Dear design office,

We build small motors for makers of indexing tables, feeders and light vertical axes. These customers want a closed-loop hybrid stepper motor in the 60 mm frame, with a built-in resolver and a power-off brake, so that a load stays put when the supply fails. We expect to make 12,000 a year. It is a middle-priced product: cost matters, but not ahead of torque.

It needs 2.0 N m holding torque and 1.6 N m continuously, in 1.8 degree full steps, and 4,000 r/min unloaded. The shaft must carry 167 N radially, 14 mm from the mounting face, and 15 N of thrust, with runout within 0.05 mm. The brake must hold a hanging load of 0.8 N m.

The mounting is fixed: a 60 mm square flange, four 4.5 mm holes on a 50 mm square, a 36 h7 pilot, and a 10 h7 shaft that stands out 24 mm with a flat 20 mm long, 9.5 mm across. Behind the face we have 140 mm. Cable outlets may rise 15 mm above the body, cables not counted. Mass is to stay under 2.1 kg.

Our driver runs from 100 to 115 V AC and gives two phases 2 A each. It reads a resolver with 50 periods a turn. The brake gets 24 V, within 5%. Both leads should be at least 0.3 m long, stand a 100 N pull, and end in latching plugs of 4.2 mm pitch: ten ways for the motor, two for the brake. The motors work indoors at up to 40 °C, protected to IP40.

Two limits come from our line. Our magnetiser gives a single axial pulse to a closed motor, and we won't have live magnets on the benches. The cables must go on last, because they catch in the assembly and test fixtures.

Regards,
Product management, motors

## Design

**What the numbers ask for**

The torque sets the rotor, the side load sets the shaft and bearings, and the hanging load sets the brake. At 4,000 r/min a 50-tooth rotor runs at 4,000 / 60 x 50 = 3,333 Hz, so torque there will be small; the brief asks for that speed unloaded only. The phases are chopped from rectified mains, up to about 160 V, so the body needs an earth wire.

**The stack is the outer wall**

An aluminium sleeve round the stator would look tidy. At 2 mm thick it would leave 2.5 mm of iron behind each 6 mm pole, where half the pole's flux needs 3 mm. So the laminations run out to the full 60 mm, which leaves 4.5 mm. Grooves along the corners give way to the mounting screws.

From the face backwards come the front bracket (10 mm), stack (55), rear bracket (21), middle plate (6) and brake housing (33): 125 mm in all.

The resolver sits next to the rear bearing and the brake comes last. The other way round, the resolver's 0.2 mm gap would hang far out on the shaft, and the shaft would need a wide hole through the brake magnet's inner pole.

**Two short rotors instead of one long one**

The rotor is 36 mm across and has 44 mm of laminated core. For 2 N m the gap must give 2 / (2π x 0.018² x 0.044) = 22 kPa of shear, which is plausible for a hybrid stepper but must be measured.

One magnet between two 22 mm cores is simplest. But each core then has about 50 x 0.91 x 22 = 1,000 mm² of tooth tops, fed by a magnet of 731 mm². With two sets of 11 mm cores the tooth tops come to 500 mm², so the magnet can concentrate its flux there. Both NdFeB rings point the same way, so one axial pulse magnetises them after the brackets are closed. A 2 mm aluminium spacer keeps the sets apart.

Eight stator poles stand 45 degrees apart, which is 6.25 tooth pitches. That quarter pitch gives the 1.8 degree step. Each pole carries 40 turns of 0.45 mm wire; four coils in series make a phase of 2.5 ohm. At 2 A in both phases the copper loses 2 x 2² x 2.5 = 20 W when cold, at 12.6 A/mm². That is a high density, and the flange has to carry the heat away.

**Holding an 0.08 mm air gap**

Each bracket centres in the honed stator bore by a spigot, turned in one chucking with its bearing seat. With every fit at its limit, eccentricity uses 0.073 mm of the 0.08.

The bearings are 6000s, with centres 62 mm apart. The side load acts 20.5 mm ahead of the front one, which carries 167 x 82.5 / 62 = 222 N. At a catalogue rating of 4.6 kN that gives (4,600 / 222)³ = 8,900 million turns. The shaft sees its highest stress in the relief at the front bearing's rear end: 3,200 N mm on a 9.6 mm section, or 37 MPa before the notch effect. With 2 N m of torque it is 42 MPa, and a notch factor of 3 makes that 126. Stainless 303 endures about 240 MPa in fatigue, and being non-magnetic it doesn't short the magnets.

A wave washer preloads the bearings with 30 N, twice the thrust. A harder push flattens it after 0.5 mm, with the rotor still 0.8 mm from the rear bracket.

**A brake that can be measured before it is covered**

Six springs of 20 N press an armature on a friction disc, which rubs on two faces at a mean radius of 18.6 mm. At a friction of 0.4 this holds 120 x 0.4 x 2 x 0.0186 = 1.79 N m. With friction at 0.3 and springs a tenth weak it still holds 1.2.

The coil must beat those springs when hot. At 130 °C and 22.8 V it gives about 327 ampere-turns. The gaps take about 220 of them at the flux where the 2.8 mm armature saturates, and the pull is then about 180 N.

The brake could hang in its housing, but then its gap would be hidden. It stands on the middle plate instead, and three ground spacers set its 0.15 mm stroke. The fitter checks the gap and then slides the housing over.

The disc floats on a splined sintered hub. Side play of 0.2 mm at a 9 mm radius lets a braked shaft rock by about 1.3 degrees.

**The resolver and its zero**

The resolver copies the motor's principle: 50 rotor teeth and eight wound poles, so sine and cosine repeat 50 times a turn. Its stator turns by up to 3.6 degrees either way in its seat. With phase A holding the rotor, a pin spanner sets electrical zero, and two screws with washers clamp the rim.

**Making the pieces**

- Both brackets, the middle plate and the brake housing are die-cast in A380 with 0.5 to 3 degrees of draft; fits, faces, screw holes and slots are machined.
- All laminations are 0.5 mm electrical steel from progressive dies. The volume pays for them: 1.3 million stator sheets a year. The stator stack is faced to height, and the rotor is ground on its shaft.
- Insulators, bobbin, caps and cap seals are moulded. One mould makes both ends of each stator.
- The brake magnet and hub are pressed from powder, since a ring-shaped coil window and a spline are wasteful to cut.
- Shaft and brake spacers are turned and ground. Armature and fixed plate are stamped and ground. The disc is a hot-pressed phenolic lining.
- Bearings, magnets, screws, sockets and plugs are bought.

**Cables last**

Ring boards link the coils, and keyed sockets lie under two caps on top. Each cable arrives with its cap and seal. A hexagon ring crimped on the jacket is bonded into a pocket of the cap, so pull and twist stay off the wires. The earth wire has its own screw in the rear bracket.

**Assembly and service**

The wound stator goes on the front bracket, followed by the rotor, wave washer and rear bracket. Four M3 x 75 screws close the motor and it is magnetised. Resolver, hub, middle plate, brake and housing follow from the rear, then cables and caps. Four housing screws give access to the brake once its cap and plug are off.

**Check against the brief**

- Holding 2.0 N m, continuous 1.6 N m at 40 °C, 4,000 r/min unloaded: to be tested. Winding heat is the main risk.
- Step of 1.8 degrees and 50 resolver periods: met by the tooth counts.
- Driver of 100 to 115 V with 2 A a phase: the winding is made for it; its insulation is to be tested.
- Radial 167 N: met for shaft stress, with 126 of about 240 MPa, and for bearing life, with 8,900 million turns. Thrust of 15 N: met, with 30 N of preload.
- Air gaps under side load: to be tested. Shaft bending adds about 0.004 mm, which leaves 0.003 mm in the motor. The resolver's fits use 0.148 mm and the run-out of its seat on the shaft 0.005, together 0.153 mm before any bending. That could close a gap of 0.15 mm, so the resolver has 0.2 mm, which leaves 0.047; its signal is weaker for it and must be tested. Nearly every fit must be at its limit at once before the motor's gap closes.
- Runout of 0.05 mm: to be tested; the shaft itself is allowed 0.03.
- Brake 0.8 N m: met by calculation, with 1.2 in the worst case. That is 1.5 times a load that can fall on someone, as is usual; springs of 16 N would hold 0.96, only 1.2 times the load. It holds less than the motor can drive, so the hanging load is limited to 0.8 N m. The hot coil opens a stroke of up to about 0.27 mm, and a new brake may have 0.2. So the lining has about 0.07 mm to wear in emergency stops, or 0.04 if the springs are a tenth too strong, an estimate to be tested.
- Brake release at 24 V less 5%: to be tested. The pull of about 180 N drops to 160 N at the widest new stroke, 0.2 mm. Against it stand 120 N of springs, and 132 N if those are a tenth too strong.
- Length of 140 mm: met, 125. Outlets of 15 mm: met, 13.3.
- Flange, holes, pilot and shaft: met, with 4.5 mm holes on a 50 mm square, a 36 h7 pilot, and a 10 h7 shaft that stands out 24 mm with a flat 20 mm long, 9.5 mm across. The trimmed casting gate stands 0.15 mm proud on one side of the flange, which makes it 60 + 0.15 = 60.15 mm across, within the 0.3 mm either way that ISO 2768-m allows.
- Mass of 2.1 kg: met. It is rated at 1.9 kg, from a sum of the pieces.
- IP40: to be tested. There is no lip seal at the shaft, only the shielded bearing.
- Leads of 0.3 m with the given plugs: met, the shorter being nearly 0.4 m. Pull of 100 N: to be tested; the crimp should hold about 130 N.
- One-pulse magnetising and cables last: met in the order of assembly. The rings arrive unmagnetised, so no live magnet lies on a bench, and the cables follow the brake housing. Whether the pulse saturates both rings is to be tested.
- Cost: not costed. Pieces, tools and assembly must be priced for 12,000 a year before release.

design.py (build123d, millimetres) builds the pieces and their assembly, and ends with product, the parts list, where each made piece names the folder of its shop programs. Its other words: bodies: what moves as one, the first standing still; joins: how the copies of a body hold; joints: a tree, each at 0 in the pose drawn; after: joints that move first; flexible: thin and springy; stops: copies that meet at the end of a range; springs: their two ends; cables: drawn only; order: each copy with the way it comes from, and how far; show: about six seconds of the product at work; stands: false if it is held, hung or bolted down; mounted: what a wall, door or bench holds; in_place: wound, tied or threaded where it sits; yearly: how many are made in a year; spec: the ratings, loads, sizes and flows of such a product; drives: what moves each axis; tools: tool points with their payload; tolerances: datums, sizes and fits that matter, by piece. Part 1 of 2:

FILE: design.py
"""Closed-loop hybrid stepper motor, 60 mm frame, long stack, with resolver and power-off brake.

Pieces on the motor's axis are built along z, with +z toward the output and +y toward the cables.
"""

from functools import cache
from math import cos, radians, sin, tan
from types import SimpleNamespace as Sizes

from build123d import *


# Mounting face: 60 mm stepper frame, 4 holes of 4.5 on a 50 square, pilot 36 h7, shaft 10 h7
FRAME, FLANGE_T, FLANGE_R = 60, 7, 4
MOUNT_PITCH, MOUNT_D = 50, 4.5
PILOT_D, PILOT_H = 36, 1.5
RELIEF_IN, RELIEF_OUT, RELIEF_DEPTH = 36.8, 40, 0.4
RECESS_D = 16.5
GATE_L, GATE_T, GATE_H, GATE_GAP = 30, 1.6, 0.15, 2

# Section of the body
FLAT_W, SHOULDER_DROP, CREASE_R, EDGE_R = 28, 1, 10, 1
GROOVE_R = 5
HALF = FRAME / 2
GROOVE = MOUNT_PITCH / 2 - GROOVE_R

# Lengths of the sections, and where they end behind the mounting face
SHEET, STATOR_SHEETS = 0.5, 110
FRONT_L, STACK_L, REAR_L, PLATE_L, HOUSING_L = 10, SHEET * STATOR_SHEETS, 21, 6, 33
Z_STACK = -FRONT_L
Z_REAR = Z_STACK - STACK_L
Z_PLATE = Z_REAR - REAR_L
Z_HOUSING = Z_PLATE - PLATE_L
Z_END = Z_HOUSING - HOUSING_L

# Die castings
FLANGE_DRAFT, BODY_DRAFT, CORE_DRAFT, HOUSING_DRAFT = 1, 0.5, 3, 1.5
CAST_R, END_R, LEAD_IN, SPIGOT_PLAY = 1, 0.5, 0.3, 0.02
NOTCH_X, NOTCH_Y, NOTCH_DEPTH = 25, 12.5, 3
CAVITY, CAVITY_R, FRONT_CAVITY_L, REAR_CAVITY_L = 26.1, 2, 7.5, 9.5  # room for the coil ends
BOSS_D, SPIGOT_L, SPIGOT_RELIEF = 36.8, 1.2, 0.25  # bearing boss, which centres in the stator
REAR_SEAT_L, WEB, WEB_HOLE_D = 8.3, 2.7, 17
SLOT_W, TAB_SLOT_W, TAB_SLOT_L, SLOT_FLOOR, SLOT_R = 12.5, 14.8, 10.5, 20, 3  # way for the boards' tabs and their sockets
BRIDGE_L, ARCH_W, ARCH_TOP = 2.5, 11, 28  # the cap's seal crosses the slot on a bridge
RESOLVER_D, RESOLVER_PLAY, RESOLVER_DEPTH, POCKET_D, POCKET_FLOOR_D = 48, 0.03, 5.5, 45.4, 44
UNDERCUT_W, UNDERCUT = 0.8, 0.2
REGISTER_D, REGISTER_L, REGISTER_PLAY = RESOLVER_D + RESOLVER_PLAY, 1.2, 0.06  # the resolver's seat also centres the middle plate
PLATE_RECESS_D, PLATE_RECESS_L, CLIP_RECESS_D, CLIP_RECESS_L, PLATE_HOLE_D = 44.6, 1.5, 42, 2.4, 30
HEAD_POCKET_W, TAP_POCKET_W = 6.6, 4.6
LUG_D, LUG_IN_D, LUG_W, LUG_L, LUG_SEAT_L = 56, 52.4, 10, 1.4, 1.7  # middle plate in the brake housing
ROOM_FLAT, ROOM_WALL, ROOM_R, ROOM_L = 27.5, 2.2, 1.6, 28
RIB_W, RIB_TIP, RIB_SLANT = 4, 25.2, 1.3
FLOOR_RELIEF_D, FLOOR_T = 42, 2.5
LEAD_HOLE_D, BUSH_L, CAP_HOLE_L = 8.5, 2.8, 6

# Screws and their holes
M3, M3_PITCH, M3_CORE, M3_CLEAR = 3, 0.5, 2.5, 3.4
M25, M25_PITCH, M25_CORE, M25_CLEAR = 2.5, 0.45, 2.05, 2.9
TIE_X, TIE_Y, TIE_L, TIE_GRIP, TIE_THREAD, TIE_DRILL = 25.5, 16, 75, 5.3, 7.4, 8.2
COVER_X, COVER_Y, COVER_L, COVER_THREAD, COVER_DRILL = 14.5, 24.5, 45, 10, 11.5
HEAD_BORE_D, HEAD_BORE_L, BUTTON_BORE_D, BUTTON_BORE_L = 5.8, 3, 6.2, 2.2
CAP_SCREW_L, BRAKE_SCREW_L, CLAMP_SCREW_L, SET_SCREW_L, EARTH_SCREW_L = 14, 30, 6, 4, 4
CLAMP_R, CLAMP_ANGLES, CLAMP_POCKET_D, CLAMP_DRAW, CLAMP_THREAD, CLAMP_DRILL = 26.2, (45, 225), 6.3, 0.3, 6.3, 7.2  # two washers clamp the resolver's rim
CLAMP_WASHER_D, CLAMP_WASHER_BORE, CLAMP_WASHER_T = 6, 2.7, 0.5  # ISO 7089 M2.5
PLATE_ANGLES, PAN_BORE_D, PAN_BORE_L, PLATE_THREAD, PLATE_DRILL = (135, 315), 5.5, 4, 5.2, 6.2  # two more of the clamps' screws hold the middle plate
EARTH_X, EARTH_Z, EARTH_FLOOR, EARTH_POCKET_W, EARTH_THREAD, EARTH_DRILL = 8.5, -13, 26.6, 6.2, 3.9, 4.7
LUG_T, LUG_RING_D, LUG_BARREL_D, LUG_BARREL_L, LUG_REACH, LUG_ROOM = 0.5, 5, 1.8, 2.5, 3.8, 2.1
LOCK_D, LOCK_BORE, LOCK_T, LOCK_TEETH = 5.5, 2.7, 0.4, 6  # DIN 6797 J
Z_TIE_HEAD = Z_STACK + TIE_GRIP - TIE_L
TIE_HOLES = [(sx * TIE_X, sy * TIE_Y) for sx in (1, -1) for sy in (1, -1)]
COVER_HOLES = [(sx * COVER_X, sy * COVER_Y) for sx in (1, -1) for sy in (1, -1)]
CLAMP_HOLES, PLATE_HOLES = ([(CLAMP_R * cos(radians(a)), CLAMP_R * sin(radians(a))) for a in angles] for angles in (CLAMP_ANGLES, PLATE_ANGLES))
MOUNT_HOLES = [(sx * MOUNT_PITCH / 2, sy * MOUNT_PITCH / 2) for sx in (1, -1) for sy in (1, -1)]

# Stators of motor and resolver: eight toothed poles, their insulators, coils and boards
POLES, TEETH = 8, 50
POLE_STEP, TOOTH_STEP = 360 / POLES, 360 / TEETH
LINER_T, LINER_PLAY, LINER_DRAFT = 1, 0.05, 0.5
WALL_LEDGE, LIP_T, CLIP_W, CLIP_PLAY, COIL_R = 0.15, 1, 4, 0.1, 0.25
# Sockets under the caps, each with a keyed plug that stands out of it by grip
PHASE_SOCKET = Sizes(ways=4, pitch=2, w=12, depth=7.6, h=2, grip=1.6, wire=1.1)  # Molex Pico-Lock 2.0
RESOLVER_SOCKET = Sizes(ways=4, pitch=1, w=6, depth=4.25, h=2.9, grip=2, wire=0.8)  # JST SH
BRAKE_SOCKET = Sizes(ways=2, pitch=1.25, w=4.25, depth=4.2, h=3.2, grip=1.5, wire=0.9)  # Molex PicoBlade
SOCKET_WALL, SOCKET_BACK, SOCKET_PLAY, SOCKET_KEY, TAIL_D, TAIL_L = 0.35, 1.2, 0.05, 0.6, 0.4, 2
MOTOR = Sizes(bore=36.16, teeth=6, gap_w=1.3, gap_depth=0.9, tip=19.4, pole=6, shoe=20, yoke=25.5, length=STACK_L,
              liner=27, plate=1, plate_r=19.1, wall=5.6, clip=1.3, lip=6.7, coil_gap=1.3, coil_t=4.2, wire=0.5,
              board=1.2, board_hole=39.2, pad_x=22.7, pad_y=7.8, pad_hole=0.8, pin=0.6, tab_w=14.2, tab_top=30.4, mouth=29.9)
RESOLVER = Sizes(bore=24.3, teeth=5, gap_w=0.8, gap_depth=0.6, tip=16.2, pole=3.6, shoe=13.8, yoke=20, length=4,
                 liner=1.9, plate=0.8, plate_r=13, wall=2.5, clip=0.9, lip=3.8, coil_gap=1.1, coil_t=1.4, wire=0.3,
                 board=0.8, board_hole=14, pad_x=17, pad_y=3.4, pad_hole=0.5, pin=0.4, tab_w=8, tab_top=27.4, mouth=26.6)
RIM_NOTCH_W, RIM_NOTCH_Y, SPANNER_R, SPANNER_D = 7, 22, 22.2, 1.5  # in the resolver's stator: room for its socket, and holes to turn it to zero
RESOLVER_SHEETS = round(RESOLVER.length / SHEET)
Z_RESOLVER = Z_PLATE + RESOLVER_DEPTH

# Rotors
ROTOR_D, ROTOR_GAP_W, ROTOR_GAP_DEPTH, ROTOR_BORE, CORE_SHEETS = 36, 1.35, 1.1, 12.5, 22
KEY_W, KEY_FLOOR, KEY_PLAY = 3, 5.4, 0.03
MAGNET_D, MAGNET_BORE, MAGNET_T = 33, 12.6, 2  # the spacer between the two sets has the same sizes
SENSOR_D, SENSOR_GAP_W, SENSOR_GAP_DEPTH, SENSOR_BORE = 23.9, 0.8, 0.6, 9
CORE_L = CORE_SHEETS * SHEET
ROTOR_L = 4 * CORE_L + 3 * MAGNET_T
Z_ROTOR = Z_STACK - (STACK_L - ROTOR_L) / 2
STOP_D, STOP_L = 14, 2  # collar on the shaft, between the front bearing and the rotor; the rotor's seat runs on as far behind it

# Bearings: 6000, 10 x 26 x 8, shielded, with clearance C3 for their tight journals
BEARING_BORE, BEARING_D, BEARING_W, INNER_RING_D, OUTER_RING_BORE, BEARING_CHAMFER = 10, 26, 8, 15.1, 15.7, 0.3
RACE_R, RACE_PLAY = 0.7, 0.03
SHIELD_CLEAR_D, SHIELD_CLEAR = 22, 0.4
WAVE_D, WAVE_BORE, WAVE_T, WAVE_PRESS, WAVES = 25.4, 21, 0.3, 0.2, 3
Z_FRONT_BEARING = Z_ROTOR + STOP_L + BEARING_W
Z_REAR_BEARING = Z_ROTOR - ROTOR_L - STOP_L
# A push on the shaft lays the wave washer flat after 0.5; the rotor is then still 0.8 from the rear bracket, and the hub 1.1 from the armature
WAVE_ROOM = Z_REAR_BEARING - BEARING_W - (Z_REAR - REAR_SEAT_L)

# Brake: it stands on the middle plate, and the housing goes over it
BRAKE_D, BRAKE_BORE, BRAKE_L, BRAKE_GAP = 52, 4.5, 20.5, 0.15
SHIM_D, SHIM_BORE, SHIM_T = 20, 14, 0.05  # keeps the armature from sticking to the poles
POLE_GAP = BRAKE_GAP + SHIM_T
WINDOW_IN, WINDOW_OUT, WINDOW_L = 22, 40, 17
BRAKE_PCD, BRAKE_HOLE_D, BRAKE_ANGLES = 47, 3.3, (30, 150, 270)
SPRING_PCD, SPRINGS, SPRING_POCKET_D = 46, 6, 4.2
SPRING_D, SPRING_WIRE, SPRING_COILS, SPRING_FREE, SPRING_L = 3.8, 0.63, 14, 20.5, 14  # 20 N each as fitted
LEAD_NOTCH_W, LEAD_NOTCH_L, BRAKE_SOCKET_Y = 5, 3.5, 26.4
BOBBIN_L, BOBBIN_T, BOBBIN_PLAY, BOBBIN_DRAFT, BOBBIN_TAPER, BRAKE_COIL_D = 16.6, 0.9, 0.12, 0.18, 0.25, 39.2
ARMATURE_T, FIXED_T, FIXED_BORE = 2.8, 1.4, 30
M4, M4_CORE = 4, 3.3  # in the armature, for a screw that draws it in while the magnet is fitted
DISC_D, DISC_T, BAND_D, DISC_RELIEF, DISC_BOSS_D, DISC_L = 41, 2.5, 33, 0.3, 26, 6.5  # it rubs outside BAND_D
POST_D, POST_BORE, POST_PLAY = 5, 3.1, 0.2
POST_L = POLE_GAP + ARMATURE_T + DISC_T
SPLINES, SPLINE_ROOT, SPLINE_TIP, SPLINE_W, SPLINE_R, SPLINE_PLAY = 6, 16, 20, 4, 0.4, 0.1
SPLINE_LEAD, SPLINE_LAND, SPLINE_TAPER = 0.5, 0.15, 0.06
HUB_BORE, HUB_L = 8, 8
Z_FIXED = Z_HOUSING - FIXED_T
Z_BRAKE = Z_FIXED - POST_L
Z_HUB = Z_PLATE - 0.3
BRAKE_HOLES = [(BRAKE_PCD / 2 * cos(radians(a)), BRAKE_PCD / 2 * sin(radians(a))) for a in BRAKE_ANGLES]
SPRING_HOLES = [(SPRING_PCD / 2 * cos(radians(360 / SPRINGS * k)), SPRING_PCD / 2 * sin(radians(360 / SPRINGS * k))) for k in range(SPRINGS)]

# Shaft
SHAFT_D, SHAFT_OUT, SHAFT_CHAMFER, BOND_PLAY = 10, 24, 0.4, 0.03
CENTRE_D, CENTRE_ANGLE = 3, 60
FLAT_L, FLAT_Y, ROTOR_ANGLE = 20, 4.5, -135
REAR_FLAT_Y = 3.5
Z_SHAFT_END = Z_HUB - HUB_L
JOURNAL_D, JOURNAL_BAND = BEARING_BORE + 0.01, [-0.004, 0.002]  # 10 m5 under the bearings

# Cable caps: z is the cable's place on the motor; lengths run from there, heights from the body's top
CAP_WALL, CAP_DRAFT, CROWN_R, CAP_EDGE_R = 1.6, 1.5, 50, 0.5
CAP_H, CAP_SEAT, COLLAR_H, SPOT_D = 12, 9.4, 1.3, 6.2
CAP_BOSS_D, CAP_PAD_D, CAP_PAD_T = 5.4, 9, 1.5
SEAL_T, SEAL_SQUEEZE, SKIRT, SEAL_PLAY, CABLE_PLAY, JACKET_END = 1.5, 0.3, 0.85, 0.1, 0.3, 5.2  # the skirt stands on the body and sets the squeeze
SEAL_ROOM = SEAL_T - SEAL_SQUEEZE
SEAL_W, SEAL_HOLE_D, SEAL_FRONT = 2, 2.6, 5.6
# A hexagon ring is crimped on each jacket and bonded into a pocket of its cap, which takes pull and twist
RING_TOP, RING_L, RING_BITE, RING_PLAY, RING_WALL = 10.2, 4.5, 0.1, 0.1, 1.2
WASHER_D, WASHER_BORE, WASHER_T = 5.1, 2.6, 0.6  # DIN 127 B 2.5
WIRE_D, COIL_END_D = 1.3, 0.25  # over the insulation of the cables' wires, and of the brake coil's
MOTOR_CAP = Sizes(z=-75, width=26.5, front=21, back=11, front_r=4.5, back_r=1, crease=8, slope=22, screw_x=9.5, screw_y=-3, cable=8, collar=10.8, ring=9.4, ring_turn=30)
BRAKE_CAP = Sizes(z=-100.5, width=24.5, front=6, back=6, front_r=1, back_r=1, crease=0, slope=0, screw_x=9, screw_y=0, cable=6, collar=9.4, ring=7.4, ring_turn=0)

# Plugs: Mini-Fit Jr. receptacles, two rows at 4.2
PLUG_PITCH, PLUG_W, PLUG_BODY_L, PLUG_RIM, PLUG_RIM_L = 4.2, 9.6, 10.6, 0.7, 1.4
SILO_W, SILO_L, CONTACT_W, WIRE_CAVITY_W, WIRE_CAVITY_L = 3.7, 9, 2.2, 3.2, 4
LATCH_W, LATCH_T, LATCH_GAP, LATCH_L, LATCH_POST, LATCH_HOOK = 3.4, 1.4, 2, 15, 2, 1.2


# Sketches

def rounded(corners):
    """A closed outline through corners (x, y) or (x, y, radius)."""
    with BuildSketch() as sketch:
        with BuildLine():
            FilletPolyline([c[:2] for c in corners], radius=[c[2] if len(c) > 2 else 0 for c in corners], close=True)
        make_face()
    return sketch.sketch


def profile(corners):
    """A half section (radius, z), to be revolved about z."""
    return Plane.XZ * rounded(corners)


def level(z, sketch):
    return Plane.XY.offset(z) * sketch


def turned(corners, angle):
    c, s = cos(radians(angle)), sin(radians(angle))
    return [(p[0] * c - p[1] * s, p[0] * s + p[1] * c, *p[2:]) for p in corners]


def fourfold(eighth):
    """The corners of a square section from those of its first eighth, which ends on the diagonal."""
    quarter = eighth + [(y, x, r) for x, y, r in eighth[-2::-1]]
    return [p for k in range(4) for p in turned(quarter, 90 * k)]


def body_corners(inset=0.0, crease=CREASE_R):
    """The body's section: four flats, and a groove along each corner for the mounting screws."""
    return fourfold([(HALF - inset, FLAT_W / 2, crease), (HALF - SHOULDER_DROP - inset, GROOVE - inset, EDGE_R), (GROOVE - inset, GROOVE - inset, GROOVE_R + inset)])


def room_corners():
    """The brake housing's inside, with a rib for each screw of the cap; the ribs slant to clear the brake."""
    corners = fourfold([(ROOM_FLAT, GROOVE - ROOM_WALL, ROOM_R), (GROOVE - ROOM_WALL, GROOVE - ROOM_WALL, GROOVE_R + ROOM_WALL)])
    inner, outer = BRAKE_CAP.screw_x - RIB_W / 2, BRAKE_CAP.screw_x + RIB_W / 2
    rib = [(outer + 1, ROOM_FLAT, 1.5), (outer, RIB_TIP, 0.5), (inner, RIB_TIP + RIB_SLANT, 0.5), (inner - 1, ROOM_FLAT, 1.5)]
    return corners[:3] + rib + [(-x, y, r) for x, y, r in rib[::-1]] + corners[3:]


def octagon(apothem, radius=0.0):
    return [p for k in range(POLES) for p in turned([(apothem, apothem * tan(radians(POLE_STEP / 2)), radius)], POLE_STEP * k)]


def box_corners(x0, x1, y0, y1, radius=0.0):
    return [(x0, y0, radius), (x1, y0, radius), (x1, y1, radius), (x0, y1, radius)]


def slot_corners(s, inset, mouth):
    """The winding slot between the poles at 0 and 45 degrees, drawn in by inset; mouth: its first corners."""
    side, back = s.pole / 2 + inset, s.yoke - inset
    half = [*mouth, (s.shoe + inset, side, 0.5), (back, side, 0.5)]
    other = turned([(p[0], -p[1], *p[2:]) for p in half[::-1]], POLE_STEP)
    return [*half, (back, back * tan(radians(POLE_STEP / 2)), 1), *other]


def iron_slot(s):
    inner = s.bore / 2 - 1.5
    return slot_corners(s, 0, [(inner, inner * tan(radians(s.tip))), (s.shoe, s.shoe * tan(radians(s.tip)), 0.3)])


def liner_outline(s):
    return slot_corners(s, LINER_PLAY, [(s.shoe + LINER_PLAY, s.lip + 0.3)])


def winding_window(s):
    """The room inside a slot's liner, at the insulator's top."""
    inset = LINER_PLAY + LINER_T - s.wall * tan(radians(LINER_DRAFT))
    return slot_corners(s, inset, [(s.plate_r - 2, s.lip - 0.7), (s.shoe + inset, s.lip)])


def tooth_gaps(s):
    """The angles of the gaps between the teeth of all poles."""
    return [POLE_STEP * k + TOOTH_STEP * (i - (s.teeth - 2) / 2) for k in range(POLES) for i in range(s.teeth - 1)]


def rotor_gaps():
    """A quarter pitch off the key: a sheet that is turned over stands half a pitch from the others."""
    return [90 + TOOTH_STEP * (k + 0.25) for k in range(TEETH)]


def gap_sketch(angles, r0, r1, width):
    """Round-ended tooth gaps, from radius r0 to r1."""
    with BuildSketch() as sketch:
        with Locations([Rot(Z=a) * Pos((r0 + r1) / 2, 0) for a in angles]):
            SlotOverall(abs(r1 - r0), width)
    return sketch.sketch


def pole_sketch(s):
    """What is punched out of a stator's sheet: bore, winding slots and tooth gaps."""
    with BuildSketch() as sketch:
        Circle(s.bore / 2)
        with PolarLocations(0, POLES):
            add(rounded(iron_slot(s)))
        add(gap_sketch(tooth_gaps(s), s.bore / 2 - s.gap_w, s.bore / 2 + s.gap_depth, s.gap_w))
    return sketch.sketch


def keyed_bore():
    with BuildSketch() as sketch:
        Circle(ROTOR_BORE / 2)
        with Locations((0, KEY_FLOOR + 0.1)):
            Rectangle(KEY_W - KEY_PLAY, ROTOR_BORE, align=(Align.CENTER, Align.MIN), mode=Mode.SUBTRACT)
    return sketch.sketch


def flat_bore(d):
    with BuildSketch() as sketch:
        Circle(d / 2)
        with Locations((0, REAR_FLAT_Y + BOND_PLAY)):
            Rectangle(d, d, align=(Align.CENTER, Align.MIN), mode=Mode.SUBTRACT)
    return sketch.sketch


def spline_sketch(play=0.0):
    """Straight-sided spline, 6 x 16 x 20."""
    with BuildSketch() as sketch:
        with PolarLocations(0, SPLINES // 2, angular_range=180):
            Rectangle(2 * SPLINE_TIP, SPLINE_W + 2 * play)
        Circle(SPLINE_TIP / 2 + 2 * play, mode=Mode.INTERSECT)
        Circle(SPLINE_ROOT / 2 + 2 * play)
        fillet(sketch.vertices(), SPLINE_R)
    return sketch.sketch


def slotted_disc(width, radius):
    """The outline of armature and fixed plate: a disc with an open slot at each of the brake's screws."""
    with BuildSketch() as sketch:
        Circle(BRAKE_D / 2)
        with Locations([Rot(Z=a) * Pos(BRAKE_PCD / 2 + POST_D, 0) for a in BRAKE_ANGLES]):
            SlotCenterToCenter(2 * POST_D, width, mode=Mode.SUBTRACT)
        fillet([v for v in sketch.vertices() if Vector(v).length > BRAKE_D / 2 - 0.01 and abs(v.Y) > 1], radius)
    return sketch.sketch


def armature_sketch():
    """Its slots guide it on the spacers."""
    return slotted_disc(POST_D + POST_PLAY, 1.5)


def fixed_sketch():
    return slotted_disc(M3_CLEAR, 0.8)


def board_corners(s):
    """A board's edge: a tab for its socket at the top, and notches for the insulator's three clips."""
    corner, notch, deep = s.yoke * tan(radians(POLE_STEP / 2)), CLIP_W / 2 + CLIP_PLAY + 0.5, s.yoke - LINER_T - LINER_PLAY - CLIP_PLAY
    tab = [(s.yoke, -s.tab_w / 2, 0.5), (s.tab_top, -s.tab_w / 2, 0.5), (s.tab_top, s.tab_w / 2, 0.5), (s.yoke, s.tab_w / 2, 0.5)]
    clip = [(s.yoke, -notch), (deep, -notch, 0.5), (deep, notch, 0.5), (s.yoke, notch)]
    return [p for k in range(POLES) for p in turned([*(tab if k == 2 else [] if k % 2 else clip), (s.yoke, corner, 1.5)], POLE_STEP * k)]


def coil_pads(s):
    return [turned([(s.pad_x, -s.pad_y), (s.pad_x, s.pad_y)], POLE_STEP * k) for k in range(POLES)]


def socket_ways(s):
    return [s.pitch * ((s.ways - 1) / 2 - k) for k in range(s.ways)]


def notched_rim():
    """The resolver stator's outline."""
    with BuildSketch() as sketch:
        Circle(RESOLVER_D / 2)
        add(rounded(box_corners(-RIM_NOTCH_W / 2, RIM_NOTCH_W / 2, RIM_NOTCH_Y, RESOLVER_D, 0.5)), mode=Mode.SUBTRACT)
    return sketch.sketch


def hexagon(c, across, radius):
    """The outline of a cable's crimp ring, or of its pocket."""
    return [p for k in range(6) for p in turned([(across / 2 / cos(radians(30)), 0, radius)], c.ring_turn + 60 * k)]


def tapped(d, core, thread, drill):
    """Half section of a blind tapped hole that goes down from z = 0, with the drill's point."""
    return [(0, 0), (d / 2, 0), (d / 2, -thread), (core / 2, -thread), (core / 2, -drill), (0, -drill - 0.3 * core)]


def top_plane(y=HALF):
    """On the body's top, looking down on it; its y runs toward the rear."""
    return Plane(origin=(0, y, 0), x_dir=(1, 0, 0), z_dir=(0, 1, 0))


def cap_corners(c, inset=0.0):
    x, front, back = c.width / 2 - inset, inset - c.front, c.back - inset
    front_r, back_r = (max(r - inset, 0.6) for r in (c.front_r, c.back_r))
    return [(-x, front, front_r), (x, front, front_r), (x, back, back_r), (-x, back, back_r)]


def side_slot(x, y, width):
    """Round about (x, y), and open toward the cap's side."""
    with BuildSketch() as sketch:
        with Locations((x * 1.5, y)):
            SlotCenterToCenter(abs(x), width)
    return sketch.sketch


def cap_screws(c):
    return [(c.screw_x, c.screw_y), (-c.screw_x, c.screw_y)]


# Tool bodies

def drafted(outline, z0, z1, angle):
    """An outline (corners or sketch) extruded from z0 to z1; it narrows by the draft angle on the way."""
    way = Vector(0, 0, z1 - z0).normalized()
    with BuildPart() as prism:
        extrude(level(z0, rounded(outline) if isinstance(outline, list) else outline), abs(z1 - z0), dir=way)
        draft([f for f in prism.faces() if abs(f.normal_at().Z) < 0.5], Plane((0, 0, z0), z_dir=way), angle)
    return prism.part


@cache
def blind_thread(d, core, thread, drill):
    with BuildPart() as hole:
        revolve(profile(tapped(d, core, thread, drill)), Axis.Z)
    return hole.part


@cache
def coil_room(depth):
    """The room for the coil ends round a bearing boss, going down from z = 0."""
    with BuildPart() as room:
        add(drafted(octagon(CAVITY, CAVITY_R), 0, -depth, CORE_DRAFT))
        Cone(BOSS_D / 2 + depth * tan(radians(CORE_DRAFT)), BOSS_D / 2, depth, align=(Align.CENTER, Align.CENTER, Align.MAX), mode=Mode.SUBTRACT)
        fillet(room.edges().group_by(Axis.Z)[0], CAST_R)
    return room.part


def spigot_corners(z, way):
    """Half section of a bearing boss's spigot, which stands out from the stack's face at z."""
    r = (MOTOR.bore - SPIGOT_PLAY) / 2
    return [(0, z - way * SPIGOT_RELIEF), (r, z - way * SPIGOT_RELIEF), (r, z + way * (SPIGOT_L - LEAD_IN)), (r - LEAD_IN, z + way * SPIGOT_L), (0, z + way * SPIGOT_L)]


@cache
def cap_body(name, inset):
    """A cap's outside, or with inset its inside: a crowned block, the motor's with a sloping front."""
    c = CAPS[name]
    with BuildPart() as body:
        extrude(rounded(cap_corners(c, inset)), CAP_H + 1, taper=CAP_DRAFT)
        for slope in {0, c.slope}:
            way = Vector(0, -cos(radians(slope)), -sin(radians(slope)))
            with BuildSketch(Plane(origin=Vector(0, -c.crease, CAP_H) - way * FRAME / 2, x_dir=(1, 0, 0), z_dir=way)):
                with Locations((0, -CROWN_R)):
                    Circle(CROWN_R - inset)
            extrude(amount=FRAME, mode=Mode.INTERSECT)
    return body.part


CAPS = {"motor": MOTOR_CAP, "brake": BRAKE_CAP}


# Die castings: first the outside as the die gives it, then the seats and holes

@cache
def front_blank():
    with BuildPart() as part:
        add(drafted(box_corners(-HALF, HALF, -HALF, HALF, FLANGE_R), 0, -FLANGE_T, FLANGE_DRAFT))
        add(drafted(body_corners(FLANGE_T * tan(radians(FLANGE_DRAFT)), crease=0), -FLANGE_T, -FRONT_L, FLANGE_DRAFT))
        # two lands at the gate
        for y0, y1 in ((-GATE_L / 2, -GATE_GAP / 2), (GATE_GAP / 2, GATE_L / 2)):
            extrude(rounded(box_corners(-HALF - GATE_H, 1 - HALF, y0, y1)), -GATE_T)
        # relief round the pilot's foot
        revolve(profile([(RELIEF_IN / 2, 0), (RELIEF_IN / 2 + 0.1, -RELIEF_DEPTH), (RELIEF_OUT / 2 - 0.3, -RELIEF_DEPTH), (RELIEF_OUT / 2, 0)]), Axis.Z, mode=Mode.SUBTRACT)
        with Locations(Pos(Z=Z_STACK) * Rot(X=180)):
            add(coil_room(FRONT_CAVITY_L), mode=Mode.SUBTRACT)
    return part.part


@cache
def make_front_bracket():
    """z = 0 is the mounting face."""
    seat, end = BEARING_D / 2, Z_STACK - SPIGOT_L
    with BuildPart() as part:
        add(front_blank())
        # pilot, and spigot for the stator's bore
        revolve(profile([(0, 0), (PILOT_D / 2, 0), (PILOT_D / 2, PILOT_H - LEAD_IN), (PILOT_D / 2 - LEAD_IN, PILOT_H), (0, PILOT_H)]), Axis.Z)
        with Locations((0, 0, Z_STACK)):
            Cylinder(BOSS_D / 2 + 1, 2 * SPIGOT_RELIEF, mode=Mode.SUBTRACT)
        revolve(profile(spigot_corners(Z_STACK, -1)), Axis.Z)
        # recess round the shaft, and bearing seat
        revolve(profile([(0, PILOT_H), (RECESS_D / 2 + LEAD_IN, PILOT_H), (RECESS_D / 2, PILOT_H - LEAD_IN), (RECESS_D / 2, Z_FRONT_BEARING + SHIELD_CLEAR),
                         (SHIELD_CLEAR_D / 2, Z_FRONT_BEARING + SHIELD_CLEAR), (SHIELD_CLEAR_D / 2, Z_FRONT_BEARING), (seat, Z_FRONT_BEARING),
                         (seat, end + LEAD_IN), (seat + LEAD_IN, end), (0, end)]), Axis.Z, mode=Mode.SUBTRACT)
        with Locations(MOUNT_HOLES):
            Hole(MOUNT_D / 2)
        with Locations([Pos(x, y, Z_STACK) * Rot(X=180) for x, y in TIE_HOLES]):
            add(blind_thread(M3, M3_CORE, TIE_THREAD, TIE_DRILL), mode=Mode.SUBTRACT)
    return part.part


def lead_slots():
    return [(TAB_SLOT_W, TAB_SLOT_L), (SLOT_W, REAR_L - BRIDGE_L)]


@cache
def rear_blank():
    with BuildPart() as part:
        add(drafted(body_corners(), 0, -REAR_L, BODY_DRAFT))
        add(coil_room(REAR_CAVITY_L), mode=Mode.SUBTRACT)
        # arch under the bridge, through which the resolver's tab goes in
        add(drafted(box_corners(-ARCH_W / 2, ARCH_W / 2, SLOT_FLOOR - 2, ARCH_TOP, 1.5), -REAR_L, BRIDGE_L + 1 - REAR_L, CORE_DRAFT), mode=Mode.SUBTRACT)
        # notch to prise off the middle plate
        with PolarLocations(0, 2):
            add(drafted(box_corners(-FRAME, -NOTCH_X, NOTCH_Y, FRAME), -REAR_L, NOTCH_DEPTH - REAR_L, CORE_DRAFT), mode=Mode.SUBTRACT)
    return part.part


@cache
def make_rear_bracket():
    """z = 0 is the face on the stack."""
    seat, floor = BEARING_D / 2, -REAR_SEAT_L - WEB
    register, shoulder = REGISTER_D / 2, RESOLVER_DEPTH - REAR_L
    clamp = RESOLVER_DEPTH - RESOLVER.length + CLAMP_DRAW
    with BuildPart() as part:
        add(rear_blank())
        # slot for the sockets: wide for the phase board's tab, and with room for the resolver's to swing 3.6 degrees each way
        for width, length in lead_slots():
            extrude(top_plane(SLOT_FLOOR) * rounded(box_corners(-width / 2, width / 2, -2 * SLOT_R, length, SLOT_R)), HALF, mode=Mode.SUBTRACT)
        # spigot for the stator's bore
        Cylinder(BOSS_D / 2 + 1, 2 * SPIGOT_RELIEF, mode=Mode.SUBTRACT)
        revolve(profile(spigot_corners(0, 1)), Axis.Z)
        # bearing seat, and pocket and seat of the resolver
        revolve(profile([(0, SPIGOT_L), (seat + LEAD_IN, SPIGOT_L), (seat, SPIGOT_L - LEAD_IN), (seat, -REAR_SEAT_L), (WEB_HOLE_D / 2, -REAR_SEAT_L),
                         (WEB_HOLE_D / 2, floor), (POCKET_FLOOR_D / 2, floor, CAST_R), (POCKET_D / 2, shoulder), (register + UNDERCUT, shoulder),
                         (register + UNDERCUT, shoulder - UNDERCUT_W), (register, shoulder - UNDERCUT_W), (register, LEAD_IN - REAR_L), (register + LEAD_IN, -REAR_L), (0, -REAR_L)]), Axis.Z, mode=Mode.SUBTRACT)
        with Locations([Pos(x, y, -REAR_L) * Rot(X=180) for x, y in TIE_HOLES]):
            CounterBoreHole(M3_CLEAR / 2, HEAD_BORE_D / 2, Z_TIE_HEAD - Z_PLATE)
        with Locations([Pos(x, y, -REAR_L) * Rot(X=180) for x, y in COVER_HOLES]):
            add(blind_thread(M3, M3_CORE, COVER_THREAD, COVER_DRILL), mode=Mode.SUBTRACT)
        # pockets and threads for the resolver's clamps, and threads for the middle plate
        for x, y in CLAMP_HOLES:
            with Locations(Pos(x, y, -REAR_L) * Rot(X=180)):
                Hole(CLAMP_POCKET_D / 2, clamp)
            with Locations(Pos(x, y, clamp - REAR_L) * Rot(X=180)):
                add(blind_thread(M25, M25_CORE, CLAMP_THREAD, CLAMP_DRILL), mode=Mode.SUBTRACT)
        with Locations([Pos(x, y, -REAR_L) * Rot(X=180) for x, y in PLATE_HOLES]):
            add(blind_thread(M25, M25_CORE, PLATE_THREAD, PLATE_DRILL), mode=Mode.SUBTRACT)
        # threads for the cap, and the earth point under it
        with BuildSketch(top_plane()):
            with Locations([(x, Z_REAR - MOTOR_CAP.z + y) for x, y in cap_screws(MOTOR_CAP)]):
                Circle(M25 / 2)
        extrude(amount=-CAP_HOLE_L, mode=Mode.SUBTRACT)
        r = EARTH_POCKET_W / 2
        extrude(top_plane(EARTH_FLOOR) * rounded(box_corners(0, EARTH_X + r, -EARTH_Z - r, LUG_ROOM + r - EARTH_Z, r)), HALF, mode=Mode.SUBTRACT)
        with Locations(top_plane(EARTH_FLOOR) * Pos(EARTH_X, -EARTH_Z)):
            add(blind_thread(M25, M25_CORE, EARTH_THREAD, EARTH_DRILL), mode=Mode.SUBTRACT)
    return part.part


def plate_pockets():
    """Room in the middle plate for the heads of the resolver's clamps, and for the ends of the brake's screws."""
    with BuildPart() as pockets:
        for angles, radius, width in ((CLAMP_ANGLES, CLAMP_R - LEAD_IN, HEAD_POCKET_W), (BRAKE_ANGLES, BRAKE_PCD / 2, TAP_POCKET_W)):
            with BuildSketch(mode=Mode.PRIVATE) as slot:
                with Locations((radius - width / 2, 0)):
                    SlotCenterToCenter(width, width)
            with Locations([Rot(Z=a) for a in angles]):
                add(drafted(slot.sketch, 2 * REGISTER_L, -PLATE_RECESS_L, CORE_DRAFT))
        fillet(pockets.edges().group_by(Axis.Z)[0], END_R)
    return pockets.part


def plate_room(stock=0.0):
    """Half section of the middle plate's inside: room for the resolver's insulator and its clips, and a hole for the disc's boss."""
    top, slope = REGISTER_L + stock, tan(radians(CORE_DRAFT))
    return [(0, top), (PLATE_RECESS_D / 2 + (top + PLATE_RECESS_L) * slope, top), (PLATE_RECESS_D / 2, -PLATE_RECESS_L, END_R), (CLIP_RECESS_D / 2, -PLATE_RECESS_L),
            (CLIP_RECESS_D / 2 - 0.2, -CLIP_RECESS_L, END_R), (PLATE_HOLE_D / 2, -CLIP_RECESS_L),
            (PLATE_HOLE_D / 2 - (PLATE_L + stock - CLIP_RECESS_L) * slope, -PLATE_L - stock), (0, -PLATE_L - stock)]


def lugs(corners):
    """Four arcs of a ring with this half section, behind the middle plate."""
    with BuildPart() as part:
        revolve(profile(corners), Axis.Z)
        with BuildSketch(Plane.XY.offset(1 - PLATE_L)):
            Rectangle(2 * FRAME, LUG_W)
            Rectangle(LUG_W, 2 * FRAME)
        extrude(amount=-PLATE_L, mode=Mode.INTERSECT)
    return part.part


@cache
def plate_blank():
    return drafted(body_corners(), 0, -PLATE_L, FLANGE_DRAFT)


@cache
def make_middle_plate():
    """z = 0 is the face on the rear bracket."""
    spigot, lug = (REGISTER_D - REGISTER_PLAY) / 2, (LUG_D - REGISTER_PLAY) / 2
    back, tip = -PLATE_L, -PLATE_L - LUG_L
    with BuildPart() as part:
        add(plate_blank())
        # a spigot centres it in the rear bracket; four lugs centre the fixed plate inside and the brake housing outside
        revolve(profile([(0, 0), (spigot, 0), (spigot, REGISTER_L - LEAD_IN), (spigot - LEAD_IN, REGISTER_L), (0, REGISTER_L)]), Axis.Z)
        add(lugs([(LUG_IN_D / 2, back), (lug, back), (lug, tip + LEAD_IN), (lug - LEAD_IN, tip), (LUG_IN_D / 2 + LEAD_IN, tip), (LUG_IN_D / 2, tip + LEAD_IN)]))
        revolve(profile(plate_room()), Axis.Z, mode=Mode.SUBTRACT)
        add(plate_pockets(), mode=Mode.SUBTRACT)
        with Locations(COVER_HOLES):
            Hole(M3_CLEAR / 2)
        with Locations(BRAKE_HOLES):
            Hole(M3 / 2)
        with Locations([Pos(x, y, back) * Rot(X=180) for x, y in PLATE_HOLES]):
            CounterBoreHole(M25_CLEAR / 2, PAN_BORE_D / 2, PAN_BORE_L)
    return part.part


@cache
def housing_blank():
    with BuildPart() as part:
        add(drafted(body_corners(), 0, -HOUSING_L, BODY_DRAFT))
        add(drafted(room_corners(), 0, -ROOM_L, HOUSING_DRAFT), mode=Mode.SUBTRACT)
        rear, floor = part.faces().filter_by(Plane.XY).sort_by(Axis.Z)[:2]
        fillet(rear.edges() + floor.edges(), END_R)
        revolve(profile([(0, -ROOM_L), (FLOOR_RELIEF_D / 2, -ROOM_L), (FLOOR_RELIEF_D / 2 - 1, FLOOR_T - HOUSING_L, CAST_R), (0, FLOOR_T - HOUSING_L)]), Axis.Z, mode=Mode.SUBTRACT)
    return part.part


@cache
def make_brake_housing():
    """z = 0 is its mouth."""
    with BuildPart() as part:
        add(housing_blank())
        # register for the middle plate
        revolve(profile([(0, 0), (LUG_D / 2 + LEAD_IN, 0), (LUG_D / 2, -LEAD_IN), (LUG_D / 2, -LUG_SEAT_L), (0, -LUG_SEAT_L)]), Axis.Z, mode=Mode.SUBTRACT)
        # screw holes in the rear face
        with Locations([Pos(x, y, -HOUSING_L) * Rot(X=180) for x, y in COVER_HOLES]):
            CounterBoreHole(M3_CLEAR / 2, HEAD_BORE_D / 2, HEAD_BORE_L, depth=HOUSING_L - ROOM_L + 0.5)
        # way to the brake's socket, and threads for the cap
        with BuildSketch(top_plane()):
            with Locations((0, Z_HOUSING - BRAKE_CAP.z)):
                Circle(LEAD_HOLE_D / 2)
                with Locations(cap_screws(BRAKE_CAP)):
                    Circle(M25 / 2)
        extrude(amount=-CAP_HOLE_L, mode=Mode.SUBTRACT)
    return part.part


# Laminations

@cache
def make_stator_lamination():
    with BuildPart() as part:
        with BuildSketch():
            add(rounded(body_corners()))
            add(pole_sketch(MOTOR), mode=Mode.SUBTRACT)
            with Locations(TIE_HOLES):
                Circle(M3_CLEAR / 2, mode=Mode.SUBTRACT)
        extrude(amount=SHEET)
    return part.part


@cache
def make_rotor_lamination():
    with BuildPart() as part:
        with BuildSketch():
            Circle(ROTOR_D / 2)
            add(gap_sketch(rotor_gaps(), ROTOR_D / 2 - ROTOR_GAP_DEPTH, ROTOR_D / 2 + ROTOR_GAP_W, ROTOR_GAP_W), mode=Mode.SUBTRACT)
            add(keyed_bore(), mode=Mode.SUBTRACT)
        extrude(amount=SHEET)
    return part.part


@cache
def make_resolver_stator_lamination():
    with BuildPart() as part:
        with BuildSketch():
            add(notched_rim())
            add(pole_sketch(RESOLVER), mode=Mode.SUBTRACT)
            with PolarLocations(SPANNER_R, 2):
                Circle(SPANNER_D / 2, mode=Mode.SUBTRACT)
        extrude(amount=SHEET)
    return part.part


@cache
def make_resolver_rotor_lamination():
    with BuildPart() as part:
        with BuildSketch():
            Circle(SENSOR_D / 2)
            add(gap_sketch(rotor_gaps(), SENSOR_D / 2 - SENSOR_GAP_DEPTH, SENSOR_D / 2 + SENSOR_GAP_W, SENSOR_GAP_W), mode=Mode.SUBTRACT)
            add(flat_bore(SENSOR_BORE), mode=Mode.SUBTRACT)
        extrude(amount=SHEET)
    return part.part


# Insulators, coils and boards

def insulator(s):
    """z = 0 lies on the stack's end; the liners go down into its slots."""
    inside = s.yoke - LINER_T - LINER_PLAY
    lip = s.shoe + LINER_T
    with BuildPart() as part:
        # outer wall, and the plate that covers the poles' ends
        add(drafted(octagon(s.yoke + WALL_LEDGE, 1.5), 0, s.wall, LINER_DRAFT))
        add(drafted(octagon(inside + s.wall * tan(radians(LINER_DRAFT)), 1), s.wall, s.plate, LINER_DRAFT), mode=Mode.SUBTRACT)
        Cylinder(s.plate_r, 4 * s.wall, mode=Mode.SUBTRACT)
        with PolarLocations(0, POLES):
            add(drafted(liner_outline(s), 0, -s.liner, LINER_DRAFT))
            add(drafted(winding_window(s), s.wall, -s.liner, LINER_DRAFT), mode=Mode.SUBTRACT)
            # a lip keeps each coil out of the bore
            add(drafted(box_corners(lip - LIP_T, lip, 1 - s.lip, s.lip - 1), s.plate, s.wall, LINER_DRAFT))
        # three clips that centre and clock the board
        for angle in (0, 180, 270):
            extrude(level(s.wall, rounded(turned(box_corners(inside + 0.1, s.yoke + 0.05, -CLIP_W / 2, CLIP_W / 2), angle))), s.clip)
    return part.part


def coil(s):
    """A coil on the pole along +x, z = 0 at the stack's middle; its two ends reach through the board. Its turns are drawn as one solid"""
    w, h = s.pole + 2 * s.coil_gap, s.length + 2 * s.plate
    with BuildPart() as part:
        with BuildSketch(Plane.YZ.offset(s.shoe + s.coil_gap)):
            RectangleRounded(w + 2 * s.coil_t, h + 2 * s.coil_t, COIL_R + s.coil_t)
            RectangleRounded(w, h, COIL_R, mode=Mode.SUBTRACT)
        extrude(amount=s.yoke - s.shoe - 2 * s.coil_gap)
        fillet([e for face in part.faces().filter_by(Axis.X) for e in face.edges()], s.coil_t / 5)
        with BuildSketch(Plane.XY.offset(-s.length / 2)):
            with Locations(coil_pads(s)[0]):
                Circle(s.wire / 2)
        extrude(amount=-s.wall - s.board - s.pin)
    return part.part


def board(s):
    with BuildPart() as part:
        with BuildSketch():
            add(rounded(board_corners(s)))
            Circle(s.board_hole / 2, mode=Mode.SUBTRACT)
            with Locations([p for pair in coil_pads(s) for p in pair]):
                Circle(s.pad_hole / 2, mode=Mode.SUBTRACT)
        extrude(amount=s.board)
    return part.part


@cache
def make_stator_insulator():
    return insulator(MOTOR)


@cache
def make_resolver_insulator():
    return insulator(RESOLVER)


def make_phase_coil():
    return coil(MOTOR)


def make_resolver_coil():
    return coil(RESOLVER)


def make_phase_board():
    return board(MOTOR)


def make_resolver_board():
    return board(RESOLVER)


# Shaft and bearings

def shaft_steps():
    """From the output to the rear end, with the collar between the second and the third: (diameter, z of its shoulder, z of its end)."""
    return [(SHAFT_D, Z_FRONT_BEARING, SHAFT_OUT), (JOURNAL_D, Z_ROTOR + STOP_L, Z_FRONT_BEARING), (ROTOR_BORE - BOND_PLAY, Z_ROTOR, Z_REAR_BEARING),
            (JOURNAL_D, Z_REAR_BEARING, Z_RESOLVER), (SENSOR_BORE - BOND_PLAY, Z_RESOLVER, Z_HUB), (HUB_BORE - BOND_PLAY, Z_HUB, Z_SHAFT_END)]


@cache
def make_shaft():
    """z = 0 lies in the mounting face. Both bearings, both rotors and the hub each stop on a shoulder of their own."""
    output, journal, *rear = shaft_steps()
    centre = CENTRE_D / 2 / tan(radians(CENTRE_ANGLE / 2))
    half = [(0, SHAFT_OUT - centre), (CENTRE_D / 2, SHAFT_OUT), (SHAFT_D / 2 - SHAFT_CHAMFER, SHAFT_OUT)]
    for d, shoulder, end in (output, journal):  # each step has a relief at its shoulder
        half += [(d / 2, min(end, SHAFT_OUT - SHAFT_CHAMFER)), (d / 2, shoulder + UNDERCUT_W), (d / 2 - UNDERCUT, shoulder + UNDERCUT_W), (d / 2 - UNDERCUT, shoulder)]
    half += [(STOP_D / 2, Z_ROTOR + STOP_L), (STOP_D / 2, Z_ROTOR)]
    for d, shoulder, end in rear:
        half += [(d / 2 - UNDERCUT, shoulder), (d / 2 - UNDERCUT, shoulder - UNDERCUT_W), (d / 2, shoulder - UNDERCUT_W), (d / 2, end + LEAD_IN), (d / 2 - UNDERCUT, end)]
    with BuildPart() as part:
        revolve(profile([*half, (CENTRE_D / 2, Z_SHAFT_END), (0, Z_SHAFT_END + centre)]), Axis.Z)
        # output flat, keyway for the rotor's cores, and flat for resolver and hub
        for floor, width, z0, z1 in ((FLAT_Y, SHAFT_D, SHAFT_OUT - FLAT_L, SHAFT_OUT), (KEY_FLOOR, KEY_W, Z_REAR_BEARING, Z_ROTOR + STOP_L), (REAR_FLAT_Y, SHAFT_D, Z_SHAFT_END, Z_RESOLVER)):
            extrude(level(z0, rounded(box_corners(-width / 2, width / 2, floor, STOP_D))), z1 - z0, mode=Mode.SUBTRACT)
    return part.part


def ring(outside, bore, length):
    with BuildPart() as part:
        with BuildSketch():
            Circle(outside / 2)
            Circle(bore / 2, mode=Mode.SUBTRACT)
        extrude(amount=length)
    return part.part


def make_magnet():
    return ring(MAGNET_D, MAGNET_BORE, MAGNET_T)


def make_rotor_spacer():
    return ring(MAGNET_D, MAGNET_BORE, MAGNET_T)


def make_bearing_inner_ring():
    with BuildPart() as part:
        add(ring(INNER_RING_D, BEARING_BORE, BEARING_W))
        with Locations((0, 0, BEARING_W / 2)):
            Torus(INNER_RING_D / 2, RACE_R)
    return part.part


def make_bearing_outer_ring():
    with BuildPart() as part:
        Cylinder(BEARING_D / 2, BEARING_W, align=(Align.CENTER, Align.CENTER, Align.MIN))
        chamfer(part.edges().filter_by(GeomType.CIRCLE), BEARING_CHAMFER)
        Hole(OUTER_RING_BORE / 2)
        with Locations((0, 0, BEARING_W / 2)):
            Torus(INNER_RING_D / 2, RACE_R + RACE_PLAY, mode=Mode.SUBTRACT)
    return part.part


def make_wave_washer():
    """Three waves about z = 0. It is 1.8 high when free, and is drawn only a little higher than its room"""
    rise, steps = (WAVE_ROOM + WAVE_PRESS - WAVE_T) / 2, 8 * WAVES
    with BuildPart() as part:
        for start in (0, 180):
            for angle in [start + 180 * k / steps for k in range(steps + 1)]:
                with BuildSketch(Plane.XZ.rotated((0, 0, angle))):
                    with Locations(((WAVE_D + WAVE_BORE) / 4, rise * cos(radians(WAVES * angle)))):
                        Rectangle((WAVE_D - WAVE_BORE) / 2, WAVE_T)
            loft()
    return part.part


# Brake

@cache
def make_brake_core():
    """z = 0 is the pole face."""
    with BuildPart() as part:
        revolve(profile([(BRAKE_BORE / 2, 0), (WINDOW_IN / 2, 0), (WINDOW_IN / 2, -WINDOW_L), (WINDOW_OUT / 2, -WINDOW_L), (WINDOW_OUT / 2, 0),
                         (BRAKE_D / 2, 0), (BRAKE_D / 2, -BRAKE_L), (BRAKE_BORE / 2, -BRAKE_L)]), Axis.Z)
        with Locations(SPRING_HOLES):
            Hole(SPRING_POCKET_D / 2, SPRING_L - POLE_GAP)
        with Locations([Pos(x, y, -BRAKE_L) * Rot(X=180) for x, y in BRAKE_HOLES]):
            CounterBoreHole(BRAKE_HOLE_D / 2, BUTTON_BORE_D / 2, BUTTON_BORE_L)
        # notch for the coil's socket
        extrude(rounded(box_corners(-LEAD_NOTCH_W / 2, LEAD_NOTCH_W / 2, WINDOW_OUT / 2 - 1, BRAKE_D)), -LEAD_NOTCH_L, mode=Mode.SUBTRACT)
    return part.part


def bobbin_room(outside):
    """Half section of the room between the bobbin's flanges, which taper for the slides."""
    tube, rim = WINDOW_IN / 2 + BOBBIN_PLAY + BOBBIN_DRAFT + BOBBIN_T, WINDOW_OUT / 2 - BOBBIN_PLAY
    thick = BOBBIN_T + BOBBIN_TAPER * (rim - outside) / (rim - tube)
    return [(outside, thick), (tube, BOBBIN_T + BOBBIN_TAPER), (tube, BOBBIN_L - BOBBIN_T - BOBBIN_TAPER), (outside, BOBBIN_L - thick)]


def make_brake_bobbin():
    bore, rim = WINDOW_IN / 2 + BOBBIN_PLAY, WINDOW_OUT / 2 - BOBBIN_PLAY
    with BuildPart() as part:
        revolve(profile([(bore + BOBBIN_DRAFT, 0), (rim, 0), *bobbin_room(rim), (rim, BOBBIN_L), (bore, BOBBIN_L)]), Axis.Z)
    return part.part


def make_brake_coil():
    with BuildPart() as part:
        revolve(profile(bobbin_room(BRAKE_COIL_D / 2)), Axis.Z)
    return part.part


def make_pole_shim():
    return ring(SHIM_D, SHIM_BORE, SHIM_T)


def make_brake_spring():
    """A coil spring, drawn as a tube of its fitted length"""
    return ring(SPRING_D, SPRING_D - 2 * SPRING_WIRE, SPRING_L)


def make_armature():
    with BuildPart() as part:
        extrude(armature_sketch(), ARMATURE_T)
        Hole(M4 / 2)
    return part.part


@cache
def make_friction_disc():
    """z = 0 lies on the armature. Only a band at the rim rubs; the boss takes the hub, through a lead-in."""
    band, web, boss = BAND_D / 2, DISC_T - DISC_RELIEF, DISC_BOSS_D / 2
    with BuildPart() as part:
        revolve(profile([(0, DISC_RELIEF), (band - DISC_RELIEF, DISC_RELIEF), (band, 0), (DISC_D / 2, 0), (DISC_D / 2, DISC_T), (band, DISC_T),
                         (band - DISC_RELIEF, web), (boss + UNDERCUT, web, CAST_R), (boss, DISC_L), (0, DISC_L)]), Axis.Z)
        plays = ((0, SPLINE_PLAY), (DISC_L - SPLINE_LEAD, SPLINE_PLAY + SPLINE_TAPER), (DISC_L, SPLINE_PLAY + SPLINE_LEAD))
        loft([level(z, spline_sketch(play)) for z, play in plays], ruled=True, mode=Mode.SUBTRACT)
    return part.part


def make_fixed_plate():
    with BuildPart() as part:
        extrude(fixed_sketch(), FIXED_T)
        Hole(FIXED_BORE / 2)
    return part.part


def make_brake_spacer():
    """Both ends are square: it sets the brake's gap, and bears with its whole face beside the fixed plate's slot."""
    with BuildPart() as part:
        Cylinder(POST_D / 2, POST_L, align=(Align.CENTER, Align.CENTER, Align.MIN))
        Hole(POST_BORE / 2)
    return part.part


@cache
def hub_blank():
    """Both ends have a lead-in, which starts from a land for the punch."""
    with BuildPart() as part:
        extrude(level(SPLINE_LEAD, spline_sketch()), HUB_L - 2 * SPLINE_LEAD)
        for foot, tip in ((SPLINE_LEAD, 0), (HUB_L - SPLINE_LEAD, HUB_L)):
            loft([level(foot, spline_sketch(-SPLINE_LAND)), level(tip, spline_sketch(-SPLINE_LEAD))], ruled=True)
        extrude(flat_bore(HUB_BORE), HUB_L, mode=Mode.SUBTRACT)
    return part.part

def make_brake_hub():
    with BuildPart() as part:
        add(hub_blank())
        with BuildSketch(top_plane(0)):
            with Locations((0, -HUB_L / 2)):
                Circle(M3 / 2)
        extrude(amount=SPLINE_TIP, mode=Mode.SUBTRACT)
    return part.part


# Cable caps and their seals: z up from the body's top, the cable on the z axis, -y toward the output

def cap(name):
    c = CAPS[name]
    top, seat = CAP_H, CAP_SEAT
    with BuildPart() as room:
        add(cap_body(name, CAP_WALL))
        # bosses for the screws, with a pad under each spot face
        for x, y in cap_screws(c):
            for d, z in ((CAP_BOSS_D, 0), (CAP_PAD_D, seat - CAP_PAD_T)):
                add(drafted(side_slot(x, y, d + 2 * (top - z) * tan(radians(1))), top, z, 1), mode=Mode.SUBTRACT)
    with BuildPart() as part:
        add(cap_body(name, 0))
        fillet([e for e in part.edges() if e.bounding_box().min.Z > 1], CAP_EDGE_R)
        revolve(profile([(0, top - 1), (c.collar / 2 + 0.1, top - 1), (c.collar / 2, top + COLLAR_H, 0.4), (0, top + COLLAR_H)]), Axis.Z)
        add(room.part, mode=Mode.SUBTRACT)
        add(drafted(cap_corners(c, SKIRT), 0, SEAL_ROOM, CAP_DRAFT), mode=Mode.SUBTRACT)
        # pocket for the crimp ring, and the cable's hole
        add(drafted(hexagon(c, c.ring + RING_PLAY + 2 * RING_WALL + 0.2, 2), RING_TOP + 0.5, RING_TOP - RING_L, 1))
        add(drafted(hexagon(c, c.ring + RING_PLAY + 0.1, 0.5), RING_TOP - RING_L, RING_TOP, 0.6), mode=Mode.SUBTRACT)
        hole = (c.cable + CABLE_PLAY) / 2
        revolve(profile([(0, RING_TOP), (hole + 0.05, RING_TOP), (hole, top + COLLAR_H), (0, top + COLLAR_H)]), Axis.Z, mode=Mode.SUBTRACT)
        # spot faces, open to the sides, and screw holes
        for x, y in cap_screws(c):
            add(drafted(side_slot(x, y, SPOT_D), top, seat, CORE_DRAFT), mode=Mode.SUBTRACT)
            with Locations((x, y, 0)):
                Cone(M25_CLEAR / 2 + seat * tan(radians(0.5)), M25_CLEAR / 2, seat, align=(Align.CENTER, Align.CENTER, Align.MIN), mode=Mode.SUBTRACT)
    return part.part


def seal(c, window):
    """A gasket inside the cap's skirt; drawn unsqueezed."""
    with BuildPart() as part:
        with BuildSketch(Plane.XY.offset(SEAL_ROOM)):
            add(rounded(cap_corners(c, SKIRT + SEAL_PLAY)))
            add(window, mode=Mode.SUBTRACT)
            with Locations(cap_screws(c)):
                Circle(SEAL_HOLE_D / 2, mode=Mode.SUBTRACT)
        extrude(amount=-SEAL_T)
    return part.part


def crimp_ring(c):
    """As crimped: it has bitten a tenth into the jacket's diameter, and holds about 130 N. z = 0 is its top."""
    with BuildPart() as part:
        extrude(rounded(hexagon(c, c.ring, 0.6)), -RING_L)
        Hole(c.cable * (1 - RING_BITE) / 2)
        chamfer(part.edges().filter_by(lambda e: e.is_closed), LEAD_IN)
    return part.part


@cache
def make_motor_cap():
    return cap("motor")


@cache
def make_brake_cap():
    return cap("brake")


def make_motor_cap_seal():
    """Its window lies over both sockets and the earth lug"""
    slot, edge = TAB_SLOT_W / 2 - SEAL_PLAY, SKIRT + SEAL_PLAY + SEAL_W
    side, back = MOTOR_CAP.width / 2 - edge, MOTOR_CAP.back - edge
    return seal(MOTOR_CAP, rounded([(x, y, 0.6) for x, y in ((-slot, -SEAL_FRONT), (slot, -SEAL_FRONT), (slot, 0), (side, 0), (side, back), (-slot, back))]))


def make_brake_cap_seal():
    """With a bush that lines the hole in the housing"""
    inside, outside = BRAKE_CAP.cable / 2 + 0.25, LEAD_HOLE_D / 2 - SEAL_PLAY
    with BuildSketch() as window:
        Circle(inside)
    with BuildPart() as part:
        add(seal(BRAKE_CAP, window.sketch))
        revolve(profile([(inside, -SEAL_SQUEEZE), (outside, -SEAL_SQUEEZE), (outside - 0.04, -BUSH_L), (inside + 0.04, -BUSH_L)]), Axis.Z)
    return part.part


def make_motor_cable_ring():
    return crimp_ring(MOTOR_CAP)


def make_brake_cable_ring():
    return crimp_ring(BRAKE_CAP)


# Bought parts

def plug_ways(columns):
    return [(PLUG_PITCH * (k - (columns - 1) / 2), PLUG_PITCH * row) for row in (0.5, -0.5) for k in range(columns)]


def plug(columns):
    """The wires enter at z = 0; the latch lies on the -y side."""
    length, arm = PLUG_PITCH * columns + 1.2, -PLUG_W / 2 - LATCH_GAP
    with BuildPart() as part:
        extrude(rounded(box_corners(-length / 2, length / 2, -PLUG_W / 2, PLUG_W / 2)), PLUG_BODY_L)
        extrude(rounded(box_corners(-length / 2, length / 2, -PLUG_W / 2 - PLUG_RIM, PLUG_W / 2 + PLUG_RIM)), PLUG_RIM_L)
        with BuildSketch(Plane.XY.offset(PLUG_BODY_L)):
            with Locations(plug_ways(columns)):
                RectangleRounded(SILO_W, SILO_W, 0.4)
                Rectangle(CONTACT_W, CONTACT_W, mode=Mode.SUBTRACT)
        extrude(amount=SILO_L)
        with BuildSketch():
            with Locations(plug_ways(columns)):
                Rectangle(WIRE_CAVITY_W, WIRE_CAVITY_W)
        extrude(amount=WIRE_CAVITY_L, mode=Mode.SUBTRACT)
        latch = [(arm, 1.5), (arm, 7), (-PLUG_W / 2, 7), (-PLUG_W / 2, 7 + LATCH_POST), (arm, 7 + LATCH_POST), (arm, LATCH_L - 1),
                 (arm + LATCH_HOOK, LATCH_L - 1), (arm, LATCH_L + 1.5), (arm - LATCH_T, LATCH_L + 1.5, 0.6), (arm - LATCH_T, 1.5, 0.6)]
        extrude(Plane.YZ * rounded(latch), LATCH_W / 2, both=True)
    return part.part


def make_motor_plug():
    return plug(5)


def make_brake_plug():
    return plug(1)


def plug_nose(s, play):
    """The part of a plug that enters its socket, with a key off its middle."""
    x, z0, z1, length = s.w / 2 - SOCKET_WALL - play, SOCKET_WALL + play, s.h - SOCKET_WALL - play, s.depth - SOCKET_BACK
    with BuildPart() as part:
        extrude(level(z0, rounded(box_corners(-x, x, -length, 0))), z1 - z0)
        extrude(level(z1, rounded(box_corners(s.pitch / 2 + play, s.pitch / 2 + SOCKET_KEY - play, -length, 0))), s.h - z1)
    return part.part


def socket(s):
    """It lies on z = 0, with its mouth at y = 0, open toward +y. Its contacts and catches are left out"""
    with BuildPart() as part:
        extrude(rounded(box_corners(-s.w / 2, s.w / 2, -s.depth, 0)), s.h)
        add(plug_nose(s, 0), mode=Mode.SUBTRACT)
    return part.part


def socket_plug(s):
    with BuildPart() as part:
        add(plug_nose(s, SOCKET_PLAY))
        extrude(rounded(box_corners(-s.w / 2, s.w / 2, 0, s.grip)), s.h)
        with BuildSketch(top_plane(s.grip)):
            with Locations([(x, -s.h / 2) for x in socket_ways(s)]):
                Circle(s.wire / 2)
        extrude(amount=-s.grip / 2, mode=Mode.SUBTRACT)
    return part.part


def make_phase_socket():
    return socket(PHASE_SOCKET)


def make_phase_plug():
    return socket_plug(PHASE_SOCKET)


def make_resolver_socket():
    return socket(RESOLVER_SOCKET)


def make_resolver_plug():
    return socket_plug(RESOLVER_SOCKET)
